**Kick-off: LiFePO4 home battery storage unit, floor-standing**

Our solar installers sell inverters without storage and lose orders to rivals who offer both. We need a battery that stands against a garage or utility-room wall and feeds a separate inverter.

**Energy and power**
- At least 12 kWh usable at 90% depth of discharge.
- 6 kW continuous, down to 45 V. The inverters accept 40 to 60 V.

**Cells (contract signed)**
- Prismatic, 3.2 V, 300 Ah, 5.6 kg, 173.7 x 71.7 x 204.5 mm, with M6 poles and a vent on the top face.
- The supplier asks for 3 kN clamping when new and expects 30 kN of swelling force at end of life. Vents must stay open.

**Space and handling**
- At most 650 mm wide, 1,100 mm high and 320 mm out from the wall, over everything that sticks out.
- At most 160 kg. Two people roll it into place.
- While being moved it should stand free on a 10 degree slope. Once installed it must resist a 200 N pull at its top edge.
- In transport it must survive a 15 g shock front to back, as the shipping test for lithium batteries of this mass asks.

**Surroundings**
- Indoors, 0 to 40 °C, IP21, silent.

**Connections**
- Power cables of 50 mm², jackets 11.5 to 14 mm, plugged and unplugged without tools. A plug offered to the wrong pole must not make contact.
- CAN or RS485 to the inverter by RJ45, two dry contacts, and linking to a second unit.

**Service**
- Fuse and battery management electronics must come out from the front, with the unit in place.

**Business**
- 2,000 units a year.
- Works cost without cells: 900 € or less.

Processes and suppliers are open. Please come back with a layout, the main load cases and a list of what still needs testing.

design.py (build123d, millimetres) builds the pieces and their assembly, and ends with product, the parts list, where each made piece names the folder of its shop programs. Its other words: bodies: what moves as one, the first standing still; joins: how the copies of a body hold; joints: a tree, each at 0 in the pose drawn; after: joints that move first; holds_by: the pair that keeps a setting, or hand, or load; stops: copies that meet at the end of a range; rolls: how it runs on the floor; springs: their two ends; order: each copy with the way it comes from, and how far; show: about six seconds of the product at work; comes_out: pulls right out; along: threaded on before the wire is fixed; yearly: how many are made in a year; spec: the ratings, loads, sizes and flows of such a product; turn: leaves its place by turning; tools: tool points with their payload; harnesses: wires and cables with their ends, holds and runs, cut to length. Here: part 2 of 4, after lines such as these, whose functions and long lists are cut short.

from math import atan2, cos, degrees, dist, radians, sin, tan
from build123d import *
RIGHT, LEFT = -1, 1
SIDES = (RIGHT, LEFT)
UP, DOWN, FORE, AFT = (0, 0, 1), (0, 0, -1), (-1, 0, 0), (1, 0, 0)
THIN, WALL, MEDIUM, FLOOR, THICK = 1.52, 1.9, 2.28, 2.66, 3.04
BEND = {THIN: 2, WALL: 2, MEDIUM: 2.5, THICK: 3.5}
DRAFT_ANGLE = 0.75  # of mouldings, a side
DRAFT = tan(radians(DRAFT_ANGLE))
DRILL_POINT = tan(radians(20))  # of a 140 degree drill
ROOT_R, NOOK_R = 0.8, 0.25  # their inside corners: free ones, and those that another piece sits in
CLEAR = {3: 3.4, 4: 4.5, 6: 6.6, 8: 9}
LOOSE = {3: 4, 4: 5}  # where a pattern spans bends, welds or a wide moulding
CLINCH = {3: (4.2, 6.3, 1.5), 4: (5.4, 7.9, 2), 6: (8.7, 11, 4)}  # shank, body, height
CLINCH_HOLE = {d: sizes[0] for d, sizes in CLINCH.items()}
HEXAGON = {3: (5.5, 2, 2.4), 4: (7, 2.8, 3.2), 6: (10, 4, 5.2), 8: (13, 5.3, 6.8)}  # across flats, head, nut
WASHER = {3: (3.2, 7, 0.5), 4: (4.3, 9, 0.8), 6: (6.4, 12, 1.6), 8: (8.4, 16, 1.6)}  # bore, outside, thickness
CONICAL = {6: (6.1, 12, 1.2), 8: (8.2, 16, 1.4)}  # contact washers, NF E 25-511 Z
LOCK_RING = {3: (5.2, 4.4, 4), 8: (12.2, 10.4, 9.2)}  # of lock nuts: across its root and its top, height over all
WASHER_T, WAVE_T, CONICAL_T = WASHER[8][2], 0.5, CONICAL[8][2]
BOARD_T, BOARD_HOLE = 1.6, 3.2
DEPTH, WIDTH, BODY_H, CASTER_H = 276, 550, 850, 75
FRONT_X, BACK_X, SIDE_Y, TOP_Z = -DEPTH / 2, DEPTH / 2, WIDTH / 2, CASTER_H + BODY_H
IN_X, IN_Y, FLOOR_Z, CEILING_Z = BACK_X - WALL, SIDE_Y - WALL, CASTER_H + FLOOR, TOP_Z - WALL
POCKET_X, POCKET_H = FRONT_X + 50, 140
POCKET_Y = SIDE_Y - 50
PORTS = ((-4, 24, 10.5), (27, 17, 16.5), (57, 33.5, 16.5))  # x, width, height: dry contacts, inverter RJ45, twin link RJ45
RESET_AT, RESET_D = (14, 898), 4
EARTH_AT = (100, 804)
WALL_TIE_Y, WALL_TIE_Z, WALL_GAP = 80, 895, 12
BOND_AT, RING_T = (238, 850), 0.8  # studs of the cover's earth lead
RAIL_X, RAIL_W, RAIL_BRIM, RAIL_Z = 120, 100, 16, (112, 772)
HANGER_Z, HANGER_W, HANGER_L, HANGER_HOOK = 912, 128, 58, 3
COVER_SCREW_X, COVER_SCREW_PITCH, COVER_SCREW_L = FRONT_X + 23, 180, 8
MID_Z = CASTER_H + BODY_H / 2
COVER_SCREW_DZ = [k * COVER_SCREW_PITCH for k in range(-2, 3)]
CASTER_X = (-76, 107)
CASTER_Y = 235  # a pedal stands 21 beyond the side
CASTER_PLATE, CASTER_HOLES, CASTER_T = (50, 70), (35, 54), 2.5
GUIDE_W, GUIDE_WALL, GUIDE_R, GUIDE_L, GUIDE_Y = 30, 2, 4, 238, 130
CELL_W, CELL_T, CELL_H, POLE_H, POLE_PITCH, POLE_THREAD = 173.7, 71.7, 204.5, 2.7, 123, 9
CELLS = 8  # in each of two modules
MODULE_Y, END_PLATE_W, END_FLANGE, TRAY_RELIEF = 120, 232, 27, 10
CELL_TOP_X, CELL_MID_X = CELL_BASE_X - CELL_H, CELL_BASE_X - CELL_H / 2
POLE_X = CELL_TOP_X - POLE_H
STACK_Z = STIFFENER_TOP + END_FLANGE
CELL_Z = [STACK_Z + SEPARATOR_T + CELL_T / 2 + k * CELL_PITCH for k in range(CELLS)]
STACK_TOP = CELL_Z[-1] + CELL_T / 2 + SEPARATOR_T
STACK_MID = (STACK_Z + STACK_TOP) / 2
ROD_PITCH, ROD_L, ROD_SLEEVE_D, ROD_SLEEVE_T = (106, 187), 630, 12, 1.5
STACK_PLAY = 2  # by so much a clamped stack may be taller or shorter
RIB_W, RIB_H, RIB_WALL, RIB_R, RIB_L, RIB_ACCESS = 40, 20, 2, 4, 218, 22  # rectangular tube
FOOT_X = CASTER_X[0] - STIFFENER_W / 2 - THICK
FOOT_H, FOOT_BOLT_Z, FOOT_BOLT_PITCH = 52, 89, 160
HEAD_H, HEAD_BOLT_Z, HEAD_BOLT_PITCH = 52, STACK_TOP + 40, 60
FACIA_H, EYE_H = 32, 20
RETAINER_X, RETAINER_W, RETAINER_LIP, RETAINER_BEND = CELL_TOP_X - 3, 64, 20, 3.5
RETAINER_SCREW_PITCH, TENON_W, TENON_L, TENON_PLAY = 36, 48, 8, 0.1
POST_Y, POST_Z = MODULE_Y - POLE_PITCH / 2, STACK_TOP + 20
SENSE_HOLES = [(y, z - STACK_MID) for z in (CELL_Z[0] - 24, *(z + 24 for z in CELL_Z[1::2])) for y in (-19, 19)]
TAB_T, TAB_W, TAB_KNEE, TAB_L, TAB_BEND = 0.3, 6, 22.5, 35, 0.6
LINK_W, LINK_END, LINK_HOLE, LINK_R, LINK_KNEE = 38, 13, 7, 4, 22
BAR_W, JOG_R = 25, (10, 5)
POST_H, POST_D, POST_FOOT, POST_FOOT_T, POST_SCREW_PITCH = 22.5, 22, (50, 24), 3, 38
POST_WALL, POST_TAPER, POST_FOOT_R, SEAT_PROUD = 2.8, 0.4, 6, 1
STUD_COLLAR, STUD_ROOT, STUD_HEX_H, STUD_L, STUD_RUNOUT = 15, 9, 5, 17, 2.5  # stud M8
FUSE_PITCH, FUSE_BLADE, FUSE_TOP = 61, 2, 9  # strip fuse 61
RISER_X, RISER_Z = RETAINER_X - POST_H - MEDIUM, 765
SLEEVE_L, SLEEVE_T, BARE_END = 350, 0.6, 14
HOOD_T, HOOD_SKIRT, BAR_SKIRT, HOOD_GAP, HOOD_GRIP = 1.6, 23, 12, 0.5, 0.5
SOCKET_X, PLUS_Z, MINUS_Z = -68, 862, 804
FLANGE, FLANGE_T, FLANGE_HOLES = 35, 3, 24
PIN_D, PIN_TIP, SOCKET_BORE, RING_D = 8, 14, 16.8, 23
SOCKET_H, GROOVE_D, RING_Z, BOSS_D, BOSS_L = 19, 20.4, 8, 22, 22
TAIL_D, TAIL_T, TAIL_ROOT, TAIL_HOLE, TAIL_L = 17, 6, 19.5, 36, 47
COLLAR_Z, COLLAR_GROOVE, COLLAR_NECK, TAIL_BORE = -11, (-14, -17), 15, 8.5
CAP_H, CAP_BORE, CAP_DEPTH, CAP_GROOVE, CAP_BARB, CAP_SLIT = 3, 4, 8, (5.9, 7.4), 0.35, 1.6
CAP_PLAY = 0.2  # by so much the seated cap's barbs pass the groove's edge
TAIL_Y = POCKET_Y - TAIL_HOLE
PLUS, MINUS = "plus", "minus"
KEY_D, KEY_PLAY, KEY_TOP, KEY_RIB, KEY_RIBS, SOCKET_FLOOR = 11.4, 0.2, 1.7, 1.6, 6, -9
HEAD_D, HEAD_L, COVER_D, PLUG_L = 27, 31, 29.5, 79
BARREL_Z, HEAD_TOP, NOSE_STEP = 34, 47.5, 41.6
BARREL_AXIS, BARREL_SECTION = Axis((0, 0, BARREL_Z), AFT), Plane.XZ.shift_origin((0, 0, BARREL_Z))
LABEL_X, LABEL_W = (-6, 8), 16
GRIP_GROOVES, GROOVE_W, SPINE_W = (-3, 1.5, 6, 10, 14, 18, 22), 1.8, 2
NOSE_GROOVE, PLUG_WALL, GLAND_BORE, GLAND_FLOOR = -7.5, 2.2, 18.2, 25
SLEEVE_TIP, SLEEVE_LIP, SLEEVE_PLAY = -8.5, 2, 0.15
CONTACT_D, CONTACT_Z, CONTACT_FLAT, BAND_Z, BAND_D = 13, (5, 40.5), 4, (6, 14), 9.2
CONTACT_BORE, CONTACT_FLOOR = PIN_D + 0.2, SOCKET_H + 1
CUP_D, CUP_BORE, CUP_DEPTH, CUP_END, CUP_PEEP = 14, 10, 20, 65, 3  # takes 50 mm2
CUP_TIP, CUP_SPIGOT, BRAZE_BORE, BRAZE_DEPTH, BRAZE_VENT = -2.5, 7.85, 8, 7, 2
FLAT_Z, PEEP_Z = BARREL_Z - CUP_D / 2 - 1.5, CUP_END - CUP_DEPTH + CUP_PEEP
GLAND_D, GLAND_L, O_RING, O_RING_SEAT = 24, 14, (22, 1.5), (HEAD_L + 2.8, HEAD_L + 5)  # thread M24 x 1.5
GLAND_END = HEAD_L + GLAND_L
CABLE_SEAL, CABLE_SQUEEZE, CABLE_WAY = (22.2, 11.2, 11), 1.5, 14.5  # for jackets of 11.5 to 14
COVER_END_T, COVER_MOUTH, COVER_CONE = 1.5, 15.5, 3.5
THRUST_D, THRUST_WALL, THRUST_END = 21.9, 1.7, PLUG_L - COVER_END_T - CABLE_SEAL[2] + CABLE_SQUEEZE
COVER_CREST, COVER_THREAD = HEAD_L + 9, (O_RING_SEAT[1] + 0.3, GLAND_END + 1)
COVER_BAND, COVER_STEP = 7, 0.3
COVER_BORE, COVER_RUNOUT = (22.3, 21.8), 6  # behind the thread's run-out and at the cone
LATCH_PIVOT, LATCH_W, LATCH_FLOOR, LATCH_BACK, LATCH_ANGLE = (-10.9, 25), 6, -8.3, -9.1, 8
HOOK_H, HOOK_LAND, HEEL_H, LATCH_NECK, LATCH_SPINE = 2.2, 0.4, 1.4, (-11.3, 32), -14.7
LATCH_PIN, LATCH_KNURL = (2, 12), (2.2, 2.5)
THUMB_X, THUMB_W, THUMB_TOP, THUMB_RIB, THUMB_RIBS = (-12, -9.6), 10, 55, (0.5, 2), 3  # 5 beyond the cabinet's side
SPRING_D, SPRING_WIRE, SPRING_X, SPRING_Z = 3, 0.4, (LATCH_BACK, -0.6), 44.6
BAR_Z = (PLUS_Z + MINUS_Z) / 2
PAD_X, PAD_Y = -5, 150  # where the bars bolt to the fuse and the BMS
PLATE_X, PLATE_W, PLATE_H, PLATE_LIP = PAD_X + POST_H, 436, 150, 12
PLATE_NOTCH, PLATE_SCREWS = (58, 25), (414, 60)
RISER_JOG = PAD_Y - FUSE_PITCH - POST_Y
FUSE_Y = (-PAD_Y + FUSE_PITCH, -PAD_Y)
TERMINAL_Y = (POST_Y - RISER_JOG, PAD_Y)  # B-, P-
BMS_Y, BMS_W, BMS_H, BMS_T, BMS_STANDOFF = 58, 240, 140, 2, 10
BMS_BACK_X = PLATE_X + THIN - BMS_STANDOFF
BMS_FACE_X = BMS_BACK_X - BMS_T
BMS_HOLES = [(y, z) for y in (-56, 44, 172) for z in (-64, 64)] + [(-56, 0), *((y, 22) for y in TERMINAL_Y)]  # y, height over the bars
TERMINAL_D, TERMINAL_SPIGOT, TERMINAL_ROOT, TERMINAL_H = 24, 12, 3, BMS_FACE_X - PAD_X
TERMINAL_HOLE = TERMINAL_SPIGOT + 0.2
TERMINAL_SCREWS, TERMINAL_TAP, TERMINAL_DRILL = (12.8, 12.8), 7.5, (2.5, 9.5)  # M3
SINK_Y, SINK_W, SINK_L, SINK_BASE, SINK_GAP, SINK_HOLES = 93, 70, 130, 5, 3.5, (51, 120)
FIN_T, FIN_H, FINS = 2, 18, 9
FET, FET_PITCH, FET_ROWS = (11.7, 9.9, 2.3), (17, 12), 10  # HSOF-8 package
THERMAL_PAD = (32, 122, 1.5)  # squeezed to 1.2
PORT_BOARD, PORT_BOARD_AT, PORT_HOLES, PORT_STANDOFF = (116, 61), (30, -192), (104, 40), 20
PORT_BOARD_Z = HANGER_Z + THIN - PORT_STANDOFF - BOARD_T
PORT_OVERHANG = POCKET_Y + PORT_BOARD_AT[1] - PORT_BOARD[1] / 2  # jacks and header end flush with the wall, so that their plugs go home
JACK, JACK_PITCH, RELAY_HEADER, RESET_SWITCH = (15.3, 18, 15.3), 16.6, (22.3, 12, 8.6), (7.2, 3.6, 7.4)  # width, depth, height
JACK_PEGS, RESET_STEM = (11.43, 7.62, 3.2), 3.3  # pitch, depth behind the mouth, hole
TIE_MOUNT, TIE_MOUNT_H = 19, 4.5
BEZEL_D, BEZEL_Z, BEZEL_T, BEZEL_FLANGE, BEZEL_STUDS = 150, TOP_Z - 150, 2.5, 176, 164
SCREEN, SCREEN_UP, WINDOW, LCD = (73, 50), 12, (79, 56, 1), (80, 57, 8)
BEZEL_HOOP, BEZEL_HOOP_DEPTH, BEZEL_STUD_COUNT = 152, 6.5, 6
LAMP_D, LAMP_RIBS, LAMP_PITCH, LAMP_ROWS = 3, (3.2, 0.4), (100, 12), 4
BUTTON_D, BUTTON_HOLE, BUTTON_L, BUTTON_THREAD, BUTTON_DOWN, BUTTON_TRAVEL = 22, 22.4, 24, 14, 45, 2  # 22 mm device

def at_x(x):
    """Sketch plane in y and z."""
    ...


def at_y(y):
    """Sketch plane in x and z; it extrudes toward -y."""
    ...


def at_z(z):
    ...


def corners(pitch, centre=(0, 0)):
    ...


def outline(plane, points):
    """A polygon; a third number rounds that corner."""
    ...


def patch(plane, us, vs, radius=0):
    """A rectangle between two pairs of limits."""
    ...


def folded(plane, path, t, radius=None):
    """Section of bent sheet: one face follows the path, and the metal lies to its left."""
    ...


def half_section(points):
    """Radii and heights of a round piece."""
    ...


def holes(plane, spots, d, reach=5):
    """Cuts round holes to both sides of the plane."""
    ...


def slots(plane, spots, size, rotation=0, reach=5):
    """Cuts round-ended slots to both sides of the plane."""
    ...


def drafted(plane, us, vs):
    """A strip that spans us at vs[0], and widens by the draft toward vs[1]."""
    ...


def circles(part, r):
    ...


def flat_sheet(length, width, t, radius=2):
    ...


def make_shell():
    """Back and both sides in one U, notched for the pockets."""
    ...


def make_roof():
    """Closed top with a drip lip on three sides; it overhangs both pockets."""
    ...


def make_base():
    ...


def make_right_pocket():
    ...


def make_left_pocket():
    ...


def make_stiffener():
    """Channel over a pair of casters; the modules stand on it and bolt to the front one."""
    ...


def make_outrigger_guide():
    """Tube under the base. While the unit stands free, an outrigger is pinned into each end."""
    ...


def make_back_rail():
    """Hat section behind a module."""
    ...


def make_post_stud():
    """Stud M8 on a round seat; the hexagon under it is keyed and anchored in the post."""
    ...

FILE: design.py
def make_post():
    """Insulator moulded round the stud, hollow from below."""
    r, top, floor = POST_D / 2, POST_H - SEAT_PROUD, POST_H - STUD_ROOT - POST_FOOT_T
    with BuildPart() as post:
        with BuildSketch():
            RectangleRounded(*POST_FOOT, POST_FOOT_R)
        extrude(amount=POST_FOOT_T, taper=1)
        revolve(half_section([(0, POST_FOOT_T), (r, POST_FOOT_T), (r - POST_TAPER, top, 1), (0, top)]), Axis.Z)
        fillet(circles(post, r), POST_WALL / 4)
        revolve(half_section([(0, 0), (r - POST_WALL, 0), (r - POST_WALL - POST_TAPER, floor, POST_WALL / 2), (0, floor)]), Axis.Z, mode=Mode.SUBTRACT)
        add(make_post_stud(), mode=Mode.SUBTRACT)
        holes(Plane.XY, [(i * POST_SCREW_PITCH / 2, 0) for i in SIDES], CLEAR[4])
    return post.part


def hood(xs, ys, zs, tip, nuts=(0,), open_end=False):
    """Soft cover round the room xs, ys, zs, open toward +y for the bar, and with open_end toward +x too. A dome grips the corners of each nut."""
    grip = HEXAGON[8][0] / 2 / cos(radians(30)) - HOOD_GRIP
    left, right, chin = xs[0] - HOOD_T, xs[1] + HOOD_T, ys[0] - HOOD_T
    dome = [(0, 0), (grip + HOOD_T, 0), (grip + HOOD_T, tip + HOOD_T, 1 + HOOD_T), (0, tip + HOOD_T)]
    bore = [(0, 0), (grip + HOOD_GRIP + 0.2, 0), (grip, 1), (grip, tip, 1), (0, tip)]
    with BuildPart() as cover:
        extrude(outline(at_z(zs[0]), [(left, ys[1]), (left, chin, 1 + HOOD_T), (right, chin, 1 + HOOD_T), (right, ys[1])]), zs[1] - zs[0] + HOOD_T)
        fillet(cover.edges().group_by(Axis.Z)[-1].sort_by(Axis.Y)[:-1], HOOD_T)
        extrude(patch(at_z(zs[0]), (xs[0], xs[1] + BAR_W * open_end), (ys[0], ys[1] + BAR_W), 1), zs[1] - zs[0], mode=Mode.SUBTRACT)
        if open_end:
            split(bisect_by=at_x(xs[1] - 1), keep=Keep.BOTTOM)
        for x in nuts:
            section, axis = Plane.XZ.shift_origin((x, 0, 0)), Axis((x, 0, 0), UP)
            revolve(outline(section, dome), axis)
            revolve(outline(section, bore), axis, mode=Mode.SUBTRACT)
    return cover.part


def make_terminal_hood():
    """Over a module's post, terminal link and end pole, which no fuse guards."""
    half, chin = LINK_W / 2 + HOOD_GAP, CELL_Z[-1] - LINK_END - POST_Z - HOOD_GAP
    return hood((-half, half), (chin, BARE_END + HOOD_GAP), (-HOOD_SKIRT, 0), STUD_L - MEDIUM - THICK - WASHER_T - CONICAL_T + HOOD_GAP)


def make_bolt_hood():
    """Over the bolt of B- and the bare end of its riser."""
    half = BAR_W / 2 + SLEEVE_T + HOOD_GAP
    return hood((-half, half), (-half, BARE_END + 3), (-BAR_SKIRT, 0), HEXAGON[8][1] + HOOD_GAP)


def make_fuse_hood():
    """Over the fuse and both its studs."""
    half, seat = BAR_W / 2 + SLEEVE_T + HOOD_GAP, FUSE_BLADE + WASHER_T + CONICAL_T
    end = FUSE_PITCH / 2 + half
    with BuildPart() as cover:
        add(hood((-end, end), (-half, BARE_END + 3), (-BAR_SKIRT, FUSE_TOP - seat + HOOD_GAP), STUD_L - THICK - seat + HOOD_GAP,
                 [i * FUSE_PITCH / 2 for i in SIDES], open_end=True))
        mirror(about=Plane.XZ, mode=Mode.REPLACE)
    return cover.part


# Main conductors

def riser_bar(overhang, skin=0):
    """A Z with a sideways jog in its level part. It ends by overhang beyond its two bolts; skin thickens it all round."""
    half, jog_x, start, end = BAR_W / 2 + skin, (RISER_X + PAD_X) / 2, RISER_X - BAR_W, PAD_X + BAR_W
    outer, inner = JOG_R[0] + skin, JOG_R[1] - skin
    with BuildPart() as bar:
        side = [(RISER_X + skin, POST_Z - overhang), (RISER_X + skin, RISER_Z - skin), (PAD_X + skin, RISER_Z - skin), (PAD_X + skin, BAR_Z + overhang)]
        extrude(folded(at_y(half), side, THICK + 2 * skin, BEND[THICK] - skin), 2 * half + RISER_JOG)
        plan = [(start, half), (jog_x + half, half, outer), (jog_x + half, half - RISER_JOG, inner), (end, half - RISER_JOG),
                (end, -half - RISER_JOG), (jog_x - half, -half - RISER_JOG, outer), (jog_x - half, -half, inner), (start, -half)]
        extrude(outline(at_z(RISER_Z), plan), PLATE_H, both=True, mode=Mode.INTERSECT)
    return bar.part


def make_riser():
    """From a module's post back and up to the fuse or to B-."""
    with BuildPart() as bar:
        add(riser_bar(BAR_W / 2))
        slots(at_x(RISER_X), [(0, POST_Z)], (CLEAR[8] + 2 * STACK_PLAY, CLEAR[8]), 90)
        holes(at_x(PAD_X), [(-RISER_JOG, BAR_Z)], CLEAR[8])
    return bar.part


def make_riser_sleeve():
    with BuildPart() as sleeve:
        add(riser_bar(-BARE_END, SLEEVE_T))
        add(riser_bar(0), mode=Mode.SUBTRACT)
    return sleeve.part


def link_bar(overhang, skin=0):
    """A Z with an upward jog in its middle part; overhang and skin as for the riser."""
    front, knee, jog = SOCKET_X + TAIL_T / 2 + THICK, -(PAD_Y + TAIL_Y + THICK) / 2, PLUS_Z - BAR_Z
    half, jog_x, start, end = BAR_W / 2 + skin, (front + PAD_X - THICK) / 2, front - BAR_W, PAD_X + BAR_W
    outer, inner = JOG_R[0] + skin, JOG_R[1] - skin
    with BuildPart() as bar:
        plan = [(front + skin, -TAIL_Y - overhang), (front + skin, knee - skin), (PAD_X + skin, knee - skin), (PAD_X + skin, overhang - PAD_Y)]
        extrude(folded(at_z(-half), plan, THICK + 2 * skin, BEND[THICK] - skin), 2 * half + jog)
        side = [(start, jog + half), (jog_x + half, jog + half, outer), (jog_x + half, half, inner), (end, half),
                (end, -half), (jog_x - half, -half, outer), (jog_x - half, jog - half, inner), (start, jog - half)]
        extrude(outline(at_y(knee), side), PLATE_H, both=True, mode=Mode.INTERSECT)
    return bar.part


def make_socket_link():
    """From the fuse forward to the right plus socket; turned over, from P- to the left minus socket."""
    with BuildPart() as bar:
        add(link_bar(BAR_W / 2))
        holes(at_x(SOCKET_X + TAIL_T / 2), [(-TAIL_Y, PLUS_Z - BAR_Z)], CLEAR[8])
        holes(at_x(PAD_X), [(-PAD_Y, 0)], CLEAR[8])
    return bar.part


def make_link_sleeve():
    with BuildPart() as sleeve:
        add(link_bar(-BARE_END, SLEEVE_T))
        add(link_bar(0), mode=Mode.SUBTRACT)
    return sleeve.part


def make_socket_rail():
    """Joins the two sockets of one polarity."""
    with BuildPart() as bar:
        add(flat_sheet(2 * TAIL_Y + BAR_W, BAR_W, THICK, 3))
        slots(Plane.XY, [(i * TAIL_Y, 0) for i in SIDES], (CLEAR[8] + 2, CLEAR[8]))
    return bar.part


def make_rail_sleeve():
    with BuildPart() as sleeve:
        with BuildSketch(at_x(0)):
            with Locations((0, THICK / 2)):
                RectangleRounded(BAR_W + 2 * SLEEVE_T, THICK + 2 * SLEEVE_T, SLEEVE_T)
                Rectangle(BAR_W, THICK, mode=Mode.SUBTRACT)
        extrude(amount=SLEEVE_L / 2, both=True)
    return sleeve.part


def make_fuse():
    with BuildPart() as fuse:
        add(flat_sheet(FUSE_PITCH + 20, 22, FUSE_BLADE, 3))
        with BuildSketch(at_z(FUSE_TOP)):
            RectangleRounded(32, 24, 2)
        extrude(amount=-12)
        holes(Plane.XY, [(i * FUSE_PITCH / 2, 0) for i in SIDES], 8.6)
    return fuse.part


# Battery management

def on_bms(y, z):
    """A place on the BMS board, seen from the front."""
    return BMS_Y - y, z


def make_electronics_plate():
    """Lipped plate between the pockets, notched under the port board."""
    half, top, notch_y = PLATE_W / 2, PLATE_H / 2, PLATE_NOTCH[0] - PLATE_W / 2
    with BuildPart() as plate:
        extrude(folded(at_y(0), [(PLATE_LIP, top), (0, top), (0, -top), (PLATE_LIP, -top)], THIN), half, both=True)
        extrude(outline(at_x(0), [(-half, top), (-half, top - PLATE_NOTCH[1]), (notch_y, top - PLATE_NOTCH[1], 3), (notch_y, top)]), PLATE_LIP, mode=Mode.SUBTRACT)
        holes(at_x(0), corners(PLATE_SCREWS), LOOSE[4])
        holes(at_x(0), BMS_HOLES, CLINCH_HOLE[3])
        holes(at_x(0), [(y, i * POST_SCREW_PITCH / 2) for y in FUSE_Y for i in SIDES], CLINCH_HOLE[4])
    return plate.part


def make_bms_board():
    with BuildPart() as board:
        add(flat_sheet(BMS_W, BMS_H, BMS_T))
        holes(Plane.XY, BMS_SCREW_SPOTS + TERMINAL_SCREW_SPOTS, BOARD_HOLE)
        holes(Plane.XY, [on_bms(y, 0) for y in TERMINAL_Y], TERMINAL_HOLE)
    return board.part


def make_board_terminal():
    """Pillar tapped M8. Four screws from behind clamp it to the board and take the bolt's torque; the solder only conducts."""
    r, spigot, root = TERMINAL_D / 2, TERMINAL_SPIGOT / 2, -TERMINAL_ROOT
    with BuildPart() as terminal:
        revolve(half_section([(4, root), (spigot - 0.5, root), (spigot, root + 0.5), (spigot, 0), (r, 0), (r, TERMINAL_H - 0.5), (r - 0.5, TERMINAL_H),
                              (4.3, TERMINAL_H), (4, TERMINAL_H - 0.3)]), Axis.Z)
        holes(Plane.XY, corners(TERMINAL_SCREWS), *TERMINAL_DRILL)
        holes(Plane.XY, corners(TERMINAL_SCREWS), 3, TERMINAL_TAP)
    return terminal.part


def make_mosfet():
    return flat_sheet(*FET, 0.3)


def make_thermal_pad():
    return flat_sheet(*THERMAL_PAD)


def make_heat_sink():
    """Extrusion with upright fins; the second and the last but one are left out for the screws."""
    pitch = (SINK_W - FIN_T) / (FINS - 1)
    with BuildPart() as sink:
        with BuildSketch(at_y(0)):
            Rectangle(SINK_W, SINK_BASE, align=(Align.CENTER, Align.MIN))
            with Locations(*[((k - FINS // 2) * pitch, 0) for k in range(FINS) if k not in (1, FINS - 2)]):
                RectangleRounded(FIN_T, SINK_BASE + FIN_H, 0.8, align=(Align.CENTER, Align.MIN))
        extrude(amount=SINK_L / 2, both=True)
        holes(Plane.XY, corners(SINK_HOLES), 3, SINK_BASE)
    return sink.part


def make_port_board():
    with BuildPart() as board:
        add(flat_sheet(*PORT_BOARD, BOARD_T))
        holes(Plane.XY, corners(PORT_HOLES), BOARD_HOLE)
        holes(Plane.XY, [(x - PORT_BOARD_AT[0] + i * JACK_PEGS[0] / 2, JACK_PEGS[1] - PORT_OVERHANG - PORT_BOARD[1] / 2) for x in JACK_X for i in SIDES], JACK_PEGS[2])
    return board.part


def make_rj45_jack():
    """8P8C jack, latch up; its mouth takes the plug of IEC 60603-7."""
    width, depth, height = JACK
    mouth = [(5.95, 3.5), (5.95, 10.4), (3.15, 10.4), (3.15, 12.1), (2.05, 12.1), (2.05, 13.9)]
    with BuildPart() as jack:
        Box(width, depth, height, align=(Align.CENTER, Align.MIN, Align.MIN))
        extrude(outline(at_y(0), mouth + [(-x, z) for x, z in mouth[::-1]]), -13, mode=Mode.SUBTRACT)
    return jack.part


def make_relay_header():
    """Four-pole header at 5.08 for the two dry contacts."""
    width, depth, height = RELAY_HEADER
    with BuildPart() as header:
        Box(width, depth, height, align=(Align.CENTER, Align.MIN, Align.MIN))
        with BuildSketch(at_y(0)):
            with Locations((0, height / 2)):
                Rectangle(width - 1.8, height - 2)
                with GridLocations(5.08, 0, 4, 1):
                    Rectangle(1, 1, mode=Mode.SUBTRACT)
        extrude(amount=-8.5, mode=Mode.SUBTRACT)
    return header.part


def make_reset_switch():
    with BuildPart() as switch:
        with Locations((0, RESET_STEM, 0)):
            Box(*RESET_SWITCH, align=(Align.CENTER, Align.MIN, Align.MIN))
        with BuildSketch(at_y(RESET_STEM)):
            with Locations((0, RESET_AT[1] - PORT_BOARD_Z - BOARD_T)):
                Circle(1.75)
        extrude(amount=RESET_STEM)
    return switch.part


def make_tie_mount():
    with BuildPart() as mount:
        add(flat_sheet(TIE_MOUNT, TIE_MOUNT, 1.6))
        add(flat_sheet(8, 8, TIE_MOUNT_H, 1))
        extrude(patch(at_y(0), (-2, 2), (1.6, TIE_MOUNT_H - 1.2)), TIE_MOUNT, both=True, mode=Mode.SUBTRACT)
    return mount.part


# Power connector

def make_socket_pin():
    """Contact pin, grooved collar and flat tail in one; the touch cap snaps into the groove of its bore."""
    r, collar, neck, bore = PIN_D / 2, TAIL_D / 2, COLLAR_NECK / 2, CAP_BORE / 2
    with BuildPart() as pin:
        revolve(half_section([(0, PIN_TIP), (r - 0.3, PIN_TIP), (r, PIN_TIP - 0.8), (r, COLLAR_Z, 0.4), (collar, COLLAR_Z), (collar, COLLAR_GROOVE[0]),
                              (neck, COLLAR_GROOVE[0]), (neck, COLLAR_GROOVE[1]), (collar, COLLAR_GROOVE[1]), (collar, 1 - TAIL_L), (collar - 1, -TAIL_L), (0, -TAIL_L)]), Axis.Z)
        holes(at_z(PIN_TIP), [(0, 0)], CAP_BORE, CAP_DEPTH)
        revolve(patch(Plane.XZ, (0, bore + CAP_BARB + 0.1), [PIN_TIP - depth for depth in CAP_GROOVE]), Axis.Z, mode=Mode.SUBTRACT)
        for side in SIDES:
            extrude(patch(at_z(-TAIL_L), (side * TAIL_T / 2, side * TAIL_D), (-TAIL_D, TAIL_D)), TAIL_L - TAIL_ROOT, mode=Mode.SUBTRACT)
        holes(at_x(0), [(0, -TAIL_HOLE)], TAIL_BORE)
    return pin.part


def socket_key(polarity):
    """Plus has a collar round its pin, minus a ring of ribs on its wall."""
    r, height = KEY_D / 2, KEY_TOP - SOCKET_FLOOR
    lean, wall = DRAFT * height, SOCKET_BORE / 2 + 0.5
    with BuildPart() as key:
        if polarity == PLUS:
            revolve(half_section([(0, SOCKET_FLOOR), (r - KEY_PLAY + lean, SOCKET_FLOOR), (r - KEY_PLAY, KEY_TOP, NOOK_R), (0, KEY_TOP)]), Axis.Z)
        else:
            with BuildSketch(at_z(SOCKET_FLOOR)):
                with PolarLocations(r + KEY_PLAY - lean, KEY_RIBS):
                    RectangleRounded(wall - r, KEY_RIB, 0.5, align=(Align.MIN, Align.CENTER))
            extrude(amount=height, taper=DRAFT_ANGLE)
    return key.part


def make_socket_body(polarity):
    """Flange, shroud with the latch's ring and groove, the pole's key, and the boss that is moulded round the pin."""
    bore, groove, ring, boss = SOCKET_BORE / 2, GROOVE_D / 2, RING_D / 2, BOSS_D / 2
    with BuildPart() as body:
        add(flat_sheet(FLANGE, FLANGE, FLANGE_T))
        revolve(half_section([(0, -BOSS_L), (boss - 0.3, -BOSS_L, 1), (boss, 0), (groove, 0), (groove, RING_Z, NOOK_R), (ring, RING_Z), (ring, RING_Z + 1),
                              (groove + 0.2, RING_Z + 4), (groove, SOCKET_H, 0.6), (0, SOCKET_H)]), Axis.Z)
        fillet(circles(body, groove).sort_by(Axis.Z).filter_by_position(Axis.Z, 0, RING_Z)[0], ROOT_R)
        fillet(circles(body, boss), NOOK_R)
        revolve(half_section([(0, SOCKET_FLOOR), (bore - DRAFT * (SOCKET_H - SOCKET_FLOOR), SOCKET_FLOOR, 0.6), (bore, SOCKET_H), (0, SOCKET_H)]), Axis.Z, mode=Mode.SUBTRACT)
        add(socket_key(polarity))
        add(make_socket_pin(), mode=Mode.SUBTRACT)
        holes(Plane.XY, corners((FLANGE_HOLES, FLANGE_HOLES)), CLEAR[3])
    return body.part


def make_touch_cap():
    """Insulating tip on a split, barbed stem."""
    r, stem, barb, top = PIN_D / 2 - 0.3, CAP_BORE / 2 - 0.05, CAP_BORE / 2 + CAP_BARB, PIN_TIP + CAP_H
    catch, end = PIN_TIP - CAP_GROOVE[0] - CAP_PLAY, PIN_TIP - CAP_DEPTH + 0.3
    with BuildPart() as cap:
        revolve(half_section([(0, PIN_TIP), (stem, PIN_TIP), (stem, catch), (barb, catch), (barb, catch - 0.3), (stem - 0.3, end), (0, end)]), Axis.Z)
        with BuildSketch(at_z(end)):
            SlotOverall(2 * barb + 0.2, 2 * stem - 0.2)
        extrude(amount=PIN_TIP - end, mode=Mode.INTERSECT)
        slots(at_y(0), [(0, end)], (2 * (PIN_TIP - end) - 0.4, CAP_SLIT), 90)
        revolve(half_section([(0, top), (r - 0.7, top, 0.5), (r, PIN_TIP + 1), (r, PIN_TIP), (0, PIN_TIP)]), Axis.Z)
    return cap.part


def label_pad(underside):
    """Thumb pad on the plug's head, drafted to both sides."""
    half, top = LABEL_W / 2, HEAD_TOP + 0.4
    lean = DRAFT * half
    with BuildPart() as pad:
        section = [(-half, underside + lean), (0, underside), (half, underside + lean), (half, top - lean, 0.5), (0, top), (-half, top - lean, 0.5)]
        extrude(outline(at_x(LABEL_X[0]), section), LABEL_X[1] - LABEL_X[0])
    return pad.part


def plug_grooves():
    """Grip grooves; they leave an even wall round both bores, the spring and the latch, and four spines along the barrel."""
    sleeve, deck = CONTACT_D / 2 + PLUG_WALL, NOSE_STEP - PLUG_WALL
    with BuildPart() as grooves:
        for side in SIDES:
            for x in (NOSE_GROOVE, *GRIP_GROOVES):
                floor = LATCH_W / 2 + PLUG_WALL if x == NOSE_GROOVE else SPINE_W / 2
                extrude(drafted(at_z(SOCKET_H), (x - GROOVE_W / 2, x + GROOVE_W / 2), (side * floor, side * HEAD_D)), HEAD_TOP)
        revolve(half_section([(0, 0), (sleeve, 0), (sleeve, CONTACT_Z[1] + PLUG_WALL - 0.3, 1.5), (0, CONTACT_Z[1] + PLUG_WALL)]), Axis.Z, mode=Mode.SUBTRACT)
        holes(at_x(HEAD_L), [(0, BARREL_Z)], CUP_D + 2 * PLUG_WALL + 0.4, HEAD_L)
        holes(at_x(LABEL_X[0]), [(0, SPRING_Z)], SPRING_D + 2 * PLUG_WALL, -LABEL_X[0])
        add(label_pad(HEAD_TOP - 2), mode=Mode.SUBTRACT)
        web, lean = SPINE_W / 2 + 0.2, DRAFT * HEAD_D
        for side in SIDES:
            extrude(drafted(Plane(x_dir=UP, z_dir=FORE, origin=(0, 0, BARREL_Z)), (lean - web, web - lean), (side * HEAD_D, 0)), HEAD_L, both=True, mode=Mode.SUBTRACT)
        roof = [(-HEAD_D, deck + DRAFT * HEAD_D), (0, deck), (HEAD_D, deck + DRAFT * HEAD_D), (0, 2 * HEAD_TOP)]
        extrude(outline(at_x(LABEL_X[0]), roof), -HEAD_D, mode=Mode.SUBTRACT)
    return grooves.part


def plug_nose(polarity):
    """Sleeve round the contact, the lip that keeps fingers off its face, and the pole's key."""
    root, mouth, r = SOCKET_BORE / 2 - SLEEVE_PLAY, CONTACT_Z[0], KEY_D / 2
    bore, key_tip = PIN_D / 2 + SLEEVE_PLAY, DRAFT * (SLEEVE_LIP - SLEEVE_TIP)

    def outside(z):
        return root - DRAFT * (SOCKET_H - z), z, 0.6

    def inside(z):
        return bore + DRAFT * (mouth - z), z, NOOK_R

    if polarity == PLUS:
        key = [inside(SLEEVE_LIP), (r, SLEEVE_LIP, NOOK_R), (r + key_tip, SLEEVE_TIP, NOOK_R), outside(SLEEVE_TIP)]
    else:
        key = [inside(SLEEVE_TIP), (r - key_tip, SLEEVE_TIP, NOOK_R), (r, SLEEVE_LIP, 0.5), outside(SLEEVE_LIP)]
    with BuildPart() as nose:
        revolve(half_section([(0, mouth), (bore, mouth), *key, (root, SOCKET_H), (0, SOCKET_H)]), Axis.Z)
    return nose.part


def plug_insert():
    """The room that contact and crimp cup take, brazed together."""
    with BuildPart() as insert:
        add(contact_blank())
        add(ALONG_BARREL * cup_blank())
    return insert.part


def gland_room():
    r = GLAND_BORE / 2
    with BuildPart() as room:
        revolve(outline(BARREL_SECTION, [(GLAND_FLOOR, 0), (GLAND_FLOOR, r, 0.6), (GLAND_END, r + DRAFT * (GLAND_END - GLAND_FLOOR)), (GLAND_END, 0)]), BARREL_AXIS)
    return room.part


def latch_room():
    """Slot for the rocker, step for its button and pocket for its spring."""
    half = LATCH_W / 2 + 0.2
    with BuildPart() as room:
        extrude(drafted(Plane((0, 0, SOCKET_H), (0, 1, 0), UP), (-half, half), (-LATCH_FLOOR, HEAD_D)), HEAD_TOP - SOCKET_H)
        extrude(outline(at_y(0), [(LABEL_X[0], NOSE_STEP), (LABEL_X[0], HEAD_TOP + 2), (-HEAD_D, HEAD_TOP + 3), (-HEAD_D, NOSE_STEP - 0.3)]), HEAD_D / 2 + 2, both=True)
        with Locations(Plane((SPRING_X[1], 0, SPRING_Z), z_dir=FORE)):
            Cone(SPRING_D / 2 + 0.15, SPRING_D / 2 + 0.25, SPRING_X[1] - LABEL_X[0], align=(Align.CENTER, Align.CENTER, Align.MIN))
    return room.part


def plug_moulding(polarity):
    """Right-angle housing, moulded round its contact: a keyed sleeve that enters the socket, a ribbed head, and a threaded barrel with the O-ring's groove."""
    r, gland, seat, (near, far) = HEAD_D / 2, GLAND_D / 2, O_RING[0] / 2, O_RING_SEAT
    with BuildPart() as body:
        revolve(half_section([(0, SOCKET_H), (r - 0.2, SOCKET_H), (r - 0.2, HEAD_TOP - 1.7, 3), (0, HEAD_TOP - 1.4)]), Axis.Z)
        revolve(outline(BARREL_SECTION, [(0, 0), (0, r - 0.5), (LABEL_X[1], r), (HEAD_L, r), (HEAD_L, gland), (near, gland), (near, seat), (far, seat), (far, gland),
                                         (GLAND_END - 1, gland), (GLAND_END, gland - 1), (GLAND_END, 0)]), BARREL_AXIS)
        add(label_pad(NOSE_STEP))
        add(plug_nose(polarity))
        for room in (plug_grooves(), latch_room(), gland_room(), plug_insert()):
            add(room, mode=Mode.SUBTRACT)
        for side in SIDES:  # spot faces for the drill
            holes(at_y(side * HEAD_D / 2), [LATCH_PIVOT], LATCH_PIN[0] + 0.8, (HEAD_D - LATCH_PIN[1]) / 2)
    return body.part


def make_plug_body(polarity):
    with BuildPart() as body:
        add(plug_moulding(polarity))
        holes(at_y(0), [LATCH_PIVOT], LATCH_PIN[0], HEAD_D)
    return body.part


def make_plug_latch():
    """Rocker: the hook lies under the socket's ring, the button is the plug's nose with a ribbed thumb tab on it, and a peg behind it holds the spring."""
    nose, tip, arm, hook_z = -HEAD_D / 2, -GROOVE_D / 2 - 0.1, -RING_D / 2 - 0.2, RING_Z - 0.2
    button_z, top, heel_z, half = NOSE_STEP + 0.7, HEAD_TOP - 0.5, SOCKET_H + 0.6, LABEL_W / 2 + 1
    lean, peg = DRAFT * half, SPRING_D / 2 - SPRING_WIRE - 0.1
    with BuildPart() as latch:
        extrude(outline(at_x(nose), [(-half, button_z + lean), (0, button_z), (half, button_z + lean), (half, top - lean), (0, top), (-half, top - lean)]), HEAD_D, both=True)
        with BuildSketch():
            Circle(HEAD_D / 2)
            Polygon((-HEAD_D, -half), (LATCH_BACK - lean, -half), (LATCH_BACK, 0), (LATCH_BACK - lean, half), (-HEAD_D, half), align=None, mode=Mode.INTERSECT)
        extrude(amount=HEAD_TOP, mode=Mode.INTERSECT)
        side = [(LATCH_SPINE, hook_z - HOOK_H, 1), (arm, hook_z - HOOK_H), (tip, hook_z - HOOK_LAND), (tip, hook_z), (arm, hook_z), (arm, heel_z, 0.5),
                (LATCH_FLOOR, heel_z), (LATCH_FLOOR, heel_z + HEEL_H), (LATCH_FLOOR - 0.5, LATCH_PIVOT[1] + LATCH_PIN[0]), LATCH_NECK,
                (LATCH_NECK[0], button_z + 1), (nose + 0.5, button_z + 1), (nose, LATCH_NECK[1]), (nose, LATCH_PIVOT[1]), (LATCH_SPINE, heel_z - HEEL_H)]
        extrude(outline(at_y(0), side), LATCH_W / 2, both=True)
        ribs = [(THUMB_X[0] - THUMB_RIB[0] * (k % 2), THUMB_TOP - k * THUMB_RIB[1] / 2) for k in range(2 * THUMB_RIBS + 1)]
        extrude(outline(at_y(0), [*ribs, (THUMB_X[0], top - 1), (THUMB_X[1], top - 1), (THUMB_X[1], THUMB_TOP)]), THUMB_W / 2, both=True, taper=DRAFT_ANGLE)
        holes(at_y(0), [LATCH_PIVOT], LATCH_PIN[0] + 0.2)
        with Locations(Plane((LATCH_BACK - 0.5, 0, SPRING_Z), z_dir=AFT)):
            Cone(peg, peg - 0.3, 2, align=(Align.CENTER, Align.CENTER, Align.MIN))
    return latch.part


def make_latch_pin():
    """The straight knurl at its outer end bites into the plug body."""
    (d, length), (crest, band) = LATCH_PIN, LATCH_KNURL
    with BuildPart() as pin:
        add(rod(d, length))
        with BuildSketch(at_z(length)):
            for rotation in (0, 30, 60):
                RegularPolygon(crest / 2, 4, rotation=rotation)
        extrude(amount=-band)
    return pin.part


def make_latch_spring():
    return ring(SPRING_D - 2 * SPRING_WIRE, SPRING_D, SPRING_X[1] - SPRING_X[0])


def contact_blank():
    r, (mouth, top) = CONTACT_D / 2, CONTACT_Z
    with BuildPart() as blank:
        revolve(half_section([(0, top), (r - 0.5, top), (r, top - 0.5), (r, mouth), (0, mouth)]), Axis.Z)
        extrude(patch(at_x(CONTACT_FLAT), (-r, r), (FLAT_Z, top)), r, mode=Mode.SUBTRACT)
    return blank.part


def make_plug_contact():
    """Sleeve with the crown band's groove; the crimp cup is brazed into the vented bore in its head, and onto the flat."""
    bore, mouth, seat, floor = CONTACT_BORE / 2, CONTACT_Z[0], BRAZE_BORE / 2, CONTACT_FLAT - BRAZE_DEPTH
    with BuildPart() as contact:
        add(contact_blank())
        revolve(half_section([(0, mouth), (bore + 0.2, mouth), (bore, mouth + 0.2), (bore, BAND_Z[0]), (BAND_D / 2, BAND_Z[0]),
                              (BAND_D / 2, BAND_Z[1]), (bore, BAND_Z[1]), (bore, CONTACT_FLOOR), (0, CONTACT_FLOOR)]), Axis.Z, mode=Mode.SUBTRACT)
        revolve(outline(BARREL_SECTION, [(CONTACT_FLAT, 0), (CONTACT_FLAT, seat), (floor, seat), (floor - seat * DRILL_POINT, 0)]), BARREL_AXIS, mode=Mode.SUBTRACT)
        holes(at_x(0), [(0, BARREL_Z)], BRAZE_VENT, CONTACT_D)
    return contact.part


def make_crown_band():
    """Slotted band whose waist presses on the pin."""
    r, waist, t, (low, high) = BAND_D / 2, PIN_D / 2 - 0.1, 0.2, BAND_Z
    mid = (low + high) / 2
    with BuildPart() as band:
        revolve(half_section([(r, low), (r, low + 1), (waist + t, mid), (r, high - 1), (r, high), (r - t, high), (r - t, high - 1), (waist, mid), (r - t, low + 1), (r - t, low)]), Axis.Z)
        with BuildSketch(at_z(mid)):
            with PolarLocations(r, 12):
                Rectangle(2, 0.5)
        extrude(amount=mid - low - 1.2, both=True, mode=Mode.SUBTRACT)
    return band.part


def cup_blank():
    r, spigot = CUP_D / 2, CUP_SPIGOT / 2
    with BuildPart() as blank:
        revolve(half_section([(0, CUP_TIP), (spigot - 0.5, CUP_TIP), (spigot, CUP_TIP + 0.5), (spigot, CONTACT_FLAT), (r, CONTACT_FLAT), (r, CUP_END), (0, CUP_END)]), Axis.Z)
    return blank.part


def make_crimp_cup():
    """Spigot, shank, and the cable's barrel with a cross hole at its floor to see the strands."""
    bore, floor = CUP_BORE / 2, CUP_END - CUP_DEPTH
    with BuildPart() as cup:
        add(cup_blank())
        revolve(half_section([(0, CUP_END), (bore + 0.5, CUP_END), (bore, CUP_END - 0.5), (bore, floor), (0, floor)]), Axis.Z, mode=Mode.SUBTRACT)
        holes(at_y(0), [(0, PEEP_Z)], CUP_PEEP, CUP_D)
    return cup.part


def make_rear_cover():
    """It screws over the O-ring, and its cone drives the cable seal onto the jacket; on the thickest cable it stops 2 short of the shoulder."""
    r, gland, seat, floor = COVER_D / 2, GLAND_D / 2, GLAND_D / 2 + 0.2, PLUG_L - COVER_END_T
    band, band_z = r - 2 * COVER_STEP, PLUG_L - COVER_BAND
    with BuildPart() as cover:
        revolve(half_section([(seat + 0.3, HEAD_L), (HEAD_D / 2, HEAD_L), (r, COVER_CREST), (r - COVER_STEP, band_z), (band, band_z, NOOK_R),
                              (band - DRAFT * COVER_BAND, PLUG_L, 1), (COVER_MOUTH / 2, PLUG_L), (COVER_MOUTH / 2, floor),
                              (COVER_BORE[1] / 2, floor - COVER_CONE, 0.6), (COVER_BORE[0] / 2, COVER_THREAD[1] + COVER_RUNOUT), (gland, COVER_THREAD[1]),
                              (gland, COVER_THREAD[0]), (seat, O_RING_SEAT[1]), (seat, HEAD_L + 0.5)]), Axis.Z)
    return cover.part


def make_thrust_sleeve():
    """It stands on the end of the barrel, round the crimp, and presses the cable seal into the rear cover's cone."""
    root = THRUST_D / 2
    tip, floor = root - DRAFT * (THRUST_END - GLAND_END), THRUST_END - THRUST_WALL
    with BuildPart() as sleeve:
        revolve(half_section([(root - THRUST_WALL, GLAND_END), (root, GLAND_END), (tip, THRUST_END, NOOK_R), (CABLE_WAY / 2, THRUST_END),
                              (CABLE_WAY / 2, floor), (tip - THRUST_WALL, floor, ROOT_R)]), Axis.Z)
    return sleeve.part


def make_cable_seal():
    """Shut in by sleeve and cone, it can only swell inward, and clamps the jacket along its whole bore."""
    r, bore, length = CABLE_SEAL[0] / 2, CABLE_SEAL[1] / 2, CABLE_SEAL[2]
    with BuildPart() as seal:
        revolve(half_section([(bore, 0), (r, 0), (r - 0.1, length - COVER_CONE), (COVER_MOUTH / 2, length), (CABLE_WAY / 2 - 0.3, length), (bore, 3)]), Axis.Z)
    return seal.part


# Standard parts

def ring(bore, outside, height):
    with BuildPart() as part:
        with BuildSketch():
            Circle(outside / 2)
            Circle(bore / 2, mode=Mode.SUBTRACT)
        extrude(amount=height)
    return part.part


def rod(d, length):
    with BuildPart() as part:
        with BuildSketch():
            Circle(d / 2)
        extrude(amount=length)
    return part.part


def hex_nut(d, flats=None, height=None):
    with BuildPart() as nut:
        with BuildSketch():
            RegularPolygon((flats or HEXAGON[d][0]) / 2, 6, major_radius=False)
            Circle(d / 2, mode=Mode.SUBTRACT)
        extrude(amount=height or HEXAGON[d][2])
    return nut.part


def lock_nut(d):
    root, top, height = LOCK_RING[d]
    with BuildPart() as nut:
        add(hex_nut(d))
        revolve(half_section([(d / 2, HEXAGON[d][2]), (root / 2, HEXAGON[d][2]), (top / 2, height), (d / 2, height)]), Axis.Z)
    return nut.part


def hex_bolt(d, length):
    with BuildPart() as bolt:
        add(rod(d, -length))
        with BuildSketch():
            RegularPolygon(HEXAGON[d][0] / 2, 6, major_radius=False)
        extrude(amount=HEXAGON[d][1])
    return bolt.part


def pan_screw(d, length):
    head, height = {2.9: (5.5, 2.4), 3: (5.6, 2.4), 4: (8, 3.1)}[d]
    with BuildPart() as screw:
        revolve(half_section([(0, -length), (d / 2, -length), (d / 2, 0), (head / 2, 0), (head / 2, height, height / 2), (0, height)]), Axis.Z)
        with BuildSketch(at_z(height)):
            Rectangle(d, d / 4)
            Rectangle(d / 4, d)
        extrude(amount=-height / 2, mode=Mode.SUBTRACT)
    return screw.part


def make_cover_screw():
    with BuildPart() as screw:
        revolve(half_section([(0, -COVER_SCREW_L), (2, -COVER_SCREW_L), (2, 0), (3.8, 0), (3.8, 2.2, 1.9), (0, 2.2)]), Axis.Z)
        with BuildSketch(at_z(2.2)):
            RegularPolygon(1.25, 6, major_radius=False)
        extrude(amount=-1.3, mode=Mode.SUBTRACT)
    return screw.part


def clinch_nut(d):
    shank, body, height = CLINCH[d]
    with BuildPart() as nut:
        revolve(half_section([(d / 2, -0.9), (shank / 2, -0.9), (shank / 2, 0), (body / 2, 0), (body / 2, height), (d / 2, height)]), Axis.Z)
    return nut.part


def washer(d):
    return ring(*WASHER[d])


def wave_washer(d):
    return ring(*WASHER[d][:2], WAVE_T)


def conical_washer(d):
    """Pressed flat, as it is once tightened."""
    return ring(*CONICAL[d])


def make_o_ring():
    with BuildPart() as seal:
        Torus(sum(O_RING) / 2, O_RING[1] / 2)
    return seal.part


# Places

def facing(way, x, y, z, across=None):
    """A piece's z along way; toward the front, its x runs to the right and its y up."""
    return Plane((x, y, z), across or {FORE: (0, -1, 0), AFT: (0, 1, 0)}.get(way, AFT), way).location


def outward(side):
    return 0, side, 0


def raised(places, height):
    return [place * Pos(0, 0, height) for place in places]

def on_front_rib(y, along):
    return facing(UP, CELL_MID_X - ROD_PITCH[0] / 2, y, STACK_TOP + THICK + RIB_H, along)


def pole(side, k, inner):
    """y and z of a pole of cell k in the module on that side."""
    return side * (POST_Y if inner else POST_Y + POLE_PITCH), CELL_Z[k]


CASTER_SPOTS = [(x, side * CASTER_Y) for side in SIDES for x in CASTER_X]
CASTER_BOLT_SPOTS = [spot for centre in CASTER_SPOTS for spot in corners(CASTER_HOLES, centre)]
FOOT_BOLT_Y = [side * MODULE_Y + i * FOOT_BOLT_PITCH / 2 for side in SIDES for i in SIDES]
HEAD_BOLT_Y = [side * MODULE_Y + i * HEAD_BOLT_PITCH / 2 for side in SIDES for i in SIDES]
ROD_SPOTS = [spot for side in SIDES for spot in corners(ROD_PITCH, (CELL_MID_X, side * MODULE_Y))]
WALL_TIE_SPOTS = [(side * WALL_TIE_Y, WALL_TIE_Z) for side in SIDES]
BEZEL_STUD_SPOTS = [(spot.position.X, spot.position.Y) for spot in PolarLocations(BEZEL_STUDS / 2, BEZEL_STUD_COUNT)]
LAMP_SPOTS = [(i * LAMP_PITCH[0] / 2, SCREEN_UP + (k - (LAMP_ROWS - 1) / 2) * LAMP_PITCH[1]) for i in SIDES for k in range(LAMP_ROWS)]
FET_SPOTS = [(SINK_Y + i * FET_PITCH[0] / 2, (k - (FET_ROWS - 1) / 2) * FET_PITCH[1]) for i in SIDES for k in range(FET_ROWS)]
BMS_SCREW_SPOTS = [on_bms(*spot) for spot in BMS_HOLES + corners(SINK_HOLES, (SINK_Y, 0))]
TERMINAL_SCREW_SPOTS = [spot for y in TERMINAL_Y for spot in corners(TERMINAL_SCREWS, on_bms(y, 0))]
JACK_X = (PORTS[1][0], *(PORTS[2][0] + i * JACK_PITCH / 2 for i in SIDES))
POLES = [(k, inner) for k in range(CELLS) for inner in (True, False)]  # the first takes the bridge
LINKED = [(k, k % 2 == 1) for k in range(CELLS - 1)]  # the lower pole of each cell link
SENSED = [(0, True), *LINKED, (CELLS - 1, True)]
PROBED = [(1, False), (CELLS - 2, True)]  # a module is coldest low and outside, and warmest high and inside

# Pin order of the wire headers. The left module is the low half of the string, the right one the high half; taps count from a module's minus
TAP_NETS = {side: [f"{half}{k}" for k in range(CELLS + 1)] for side, half in ((LEFT, "LO"), (RIGHT, "HI"))}
PROBE_NETS = {LEFT: ["T1", "T2"], RIGHT: ["T3", "T4"]}
SENSE_NETS = {LEFT: [*TAP_NETS[LEFT], *PROBE_NETS[LEFT], "TGND"], RIGHT: [*TAP_NETS[RIGHT], "FEED", *PROBE_NETS[RIGHT], "TGND"]}
PORT_NETS = ["+5V", "GND", "GND", "CAN_TX", "CAN_RX", "INV_TX", "INV_RX", "INV_DE", "LINK_TX", "LINK_RX", "LINK_DE", "RESET", "DRY2", "DRY1"]
DISPLAY_NETS, BUTTON_NETS = ["+5V", "GND", "TX", "RX", "KEY"], ["KEY", "GND"]

OVER = Rot(180, 0, 0)
CASTERS = [Pos(x, y, 0) for x, y in CASTER_SPOTS]
CASTER_BOLTS = [facing(DOWN, x, y, CASTER_H - CASTER_T) for x, y in CASTER_BOLT_SPOTS]
COVER_SCREW_SPOTS = [(side, MID_Z + z) for side in SIDES for z in COVER_SCREW_DZ]
EARTH = facing(outward(LEFT), EARTH_AT[0], POCKET_Y, EARTH_AT[1])
BONDS = [facing(FORE, POCKET_X - WALL, *BOND_AT), facing(AFT, FRONT_X + THIN, *BOND_AT)]
BRACKETS = [facing(AFT, BACK_X, *spot, outward(-side)) for side, spot in zip(SIDES, WALL_TIE_SPOTS)]
MODULES = [Pos(0, side * MODULE_Y, 0) for side in SIDES]
FOOT_BOLTS = [facing(FORE, FOOT_X, y, FOOT_BOLT_Z) for y in FOOT_BOLT_Y]
HEAD_BOLTS = [facing(FORE, RAIL_X - THICK, y, HEAD_BOLT_Z) for y in HEAD_BOLT_Y]
PLATE_BACKS = ((DOWN, STACK_Z - THICK), (UP, STACK_TOP + THICK))
RIBS = [m * facing(way, CELL_MID_X + i * ROD_PITCH[0] / 2, 0, z) for way, z in PLATE_BACKS for m in MODULES for i in SIDES]
ROD_ENDS = raised([facing(way, x, y, z) for way, z in PLATE_BACKS for x, y in ROD_SPOTS], RIB_WALL)
EYE_NUTS = [m * facing(AFT, x + THICK, 0, z) for m in MODULES for x, z in ((FOOT_X, STACK_Z - EYE_H), (RETAINER_X, STACK_TOP + EYE_H))]
RETAINER_SCREWS = [m * facing(FORE, RETAINER_X - MEDIUM, i * RETAINER_SCREW_PITCH / 2, STACK_TOP + EYE_H) for m in MODULES for i in SIDES]
PLATE_FIXINGS = [facing(FORE, PLATE_X, y, z) for y, z in corners(PLATE_SCREWS, (0, BAR_Z))]
SENSE_SCREWS = [facing(FORE, RETAINER_X, side * MODULE_Y + y, STACK_MID + z) for side in SIDES for y, z in SENSE_HOLES]
POLE_SCREWS = [facing(FORE, POLE_X - MEDIUM - TAB_T * (spot in SENSED) - RING_T * (spot in PROBED), *pole(side, *spot)) for side in SIDES for spot in POLES]
PROBES = [facing(FORE, POLE_X - MEDIUM, *pole(side, *spot), UP) for side in SIDES for spot in PROBED]
POSTS = [facing(FORE, RETAINER_X, side * POST_Y, POST_Z) for side in SIDES] + [facing(FORE, PLATE_X, y, BAR_Z, UP) for y in FUSE_Y]
POST_SCREWS = [post * Pos(i * POST_SCREW_PITCH / 2, 0, 0) for post in POSTS for i in SIDES]
STUD_NUTS = raised(POSTS[:2], POST_H + MEDIUM + THICK) + raised(POSTS[2:], POST_H + THICK + FUSE_BLADE)
HOODS = raised(STUD_NUTS[:2], WASHER_T + CONICAL_T)
TERMINALS = [facing(FORE, BMS_FACE_X, y, BAR_Z) for y in TERMINAL_Y]
TERMINAL_FIXINGS = [terminal * Pos(*spot, -BMS_T) * OVER for terminal in TERMINALS for spot in corners(TERMINAL_SCREWS)]
FUSE = facing(FORE, PAD_X - THICK, sum(FUSE_Y) / 2, BAR_Z)
BMS_SCREWS = [facing(FORE, PLATE_X + THIN, y, BAR_Z + z) for y, z in BMS_HOLES]
SINK_SCREWS = [facing(AFT, BMS_BACK_X, y, z) for y, z in corners(SINK_HOLES, (SINK_Y, BAR_Z))]
PORT_SCREWS = [facing(DOWN, x, y, HANGER_Z + THIN) for x, y in corners(PORT_HOLES, PORT_BOARD_AT)]
PORT_EDGE = Pos(0, PORT_BOARD_AT[1] - PORT_BOARD[1] / 2, PORT_BOARD_Z + BOARD_T)
TIE_MOUNTS = [*[on_front_rib(side * MODULE_Y, (1, -side, 0)) for side in SIDES],
              facing(DOWN, -50, 20, CEILING_Z, outward(LEFT)), facing(AFT, FRONT_X + THIN, 20, BEZEL_Z + 110),
              *[on_front_rib(y, outward(LEFT)) for y in (-65, 55)], facing(DOWN, -30, -90, CEILING_Z, outward(LEFT))]
SOCKETS = [facing(outward(side), SOCKET_X, side * POCKET_Y, z) for z in (PLUS_Z, MINUS_Z) for side in SIDES]
SOCKET_SCREWS = [socket * Pos(*spot) for socket in SOCKETS for spot in corners((FLANGE_HOLES, FLANGE_HOLES))]
TAIL_BOLTS = [facing(FORE, SOCKET_X - TAIL_T / 2 - THICK, side * TAIL_Y, z) for z in (PLUS_Z, MINUS_Z) for side in SIDES]
TAIL_NUTS = [facing(AFT, SOCKET_X + TAIL_T / 2 + THICK * (side == fed), side * TAIL_Y, z) for z, fed in ((PLUS_Z, RIGHT), (MINUS_Z, LEFT)) for side in SIDES]
PLUGS = [SOCKETS[2], SOCKETS[1]]  # minus on the right; plus on the left
ALONG_BARREL = facing(AFT, 0, 0, BARREL_Z)
BARRELS = [plug * ALONG_BARREL for plug in PLUGS]
BEZEL = facing(AFT, FRONT_X, 0, BEZEL_Z)
BEZEL_FIXINGS = [BEZEL * Pos(*spot) for spot in BEZEL_STUD_SPOTS]
BUTTON = BEZEL * Pos(0, -BUTTON_DOWN)


def placed(piece, places):
    return [place * piece for place in places]


if __name__ == "__main__":
    assembly = Compound(children=[
        Location() * make_shell(),  # Shell-1
        Location() * make_roof(),  # Roof-1
        Location() * make_base(),  # Base-1
        Location() * make_right_pocket(),  # Right pocket-1
        Location() * make_left_pocket(),  # Left pocket-1
        *placed(make_stiffener(), [Pos(x, 0, FLOOR_Z) for x in CASTER_X]),  # Stiffener
        *placed(make_outrigger_guide(), [Pos(sum(CASTER_X) / 2, side * GUIDE_Y, CASTER_H - GUIDE_W / 2) for side in SIDES]),  # Outrigger guide
        *placed(make_back_rail(), MODULES),  # Back rail
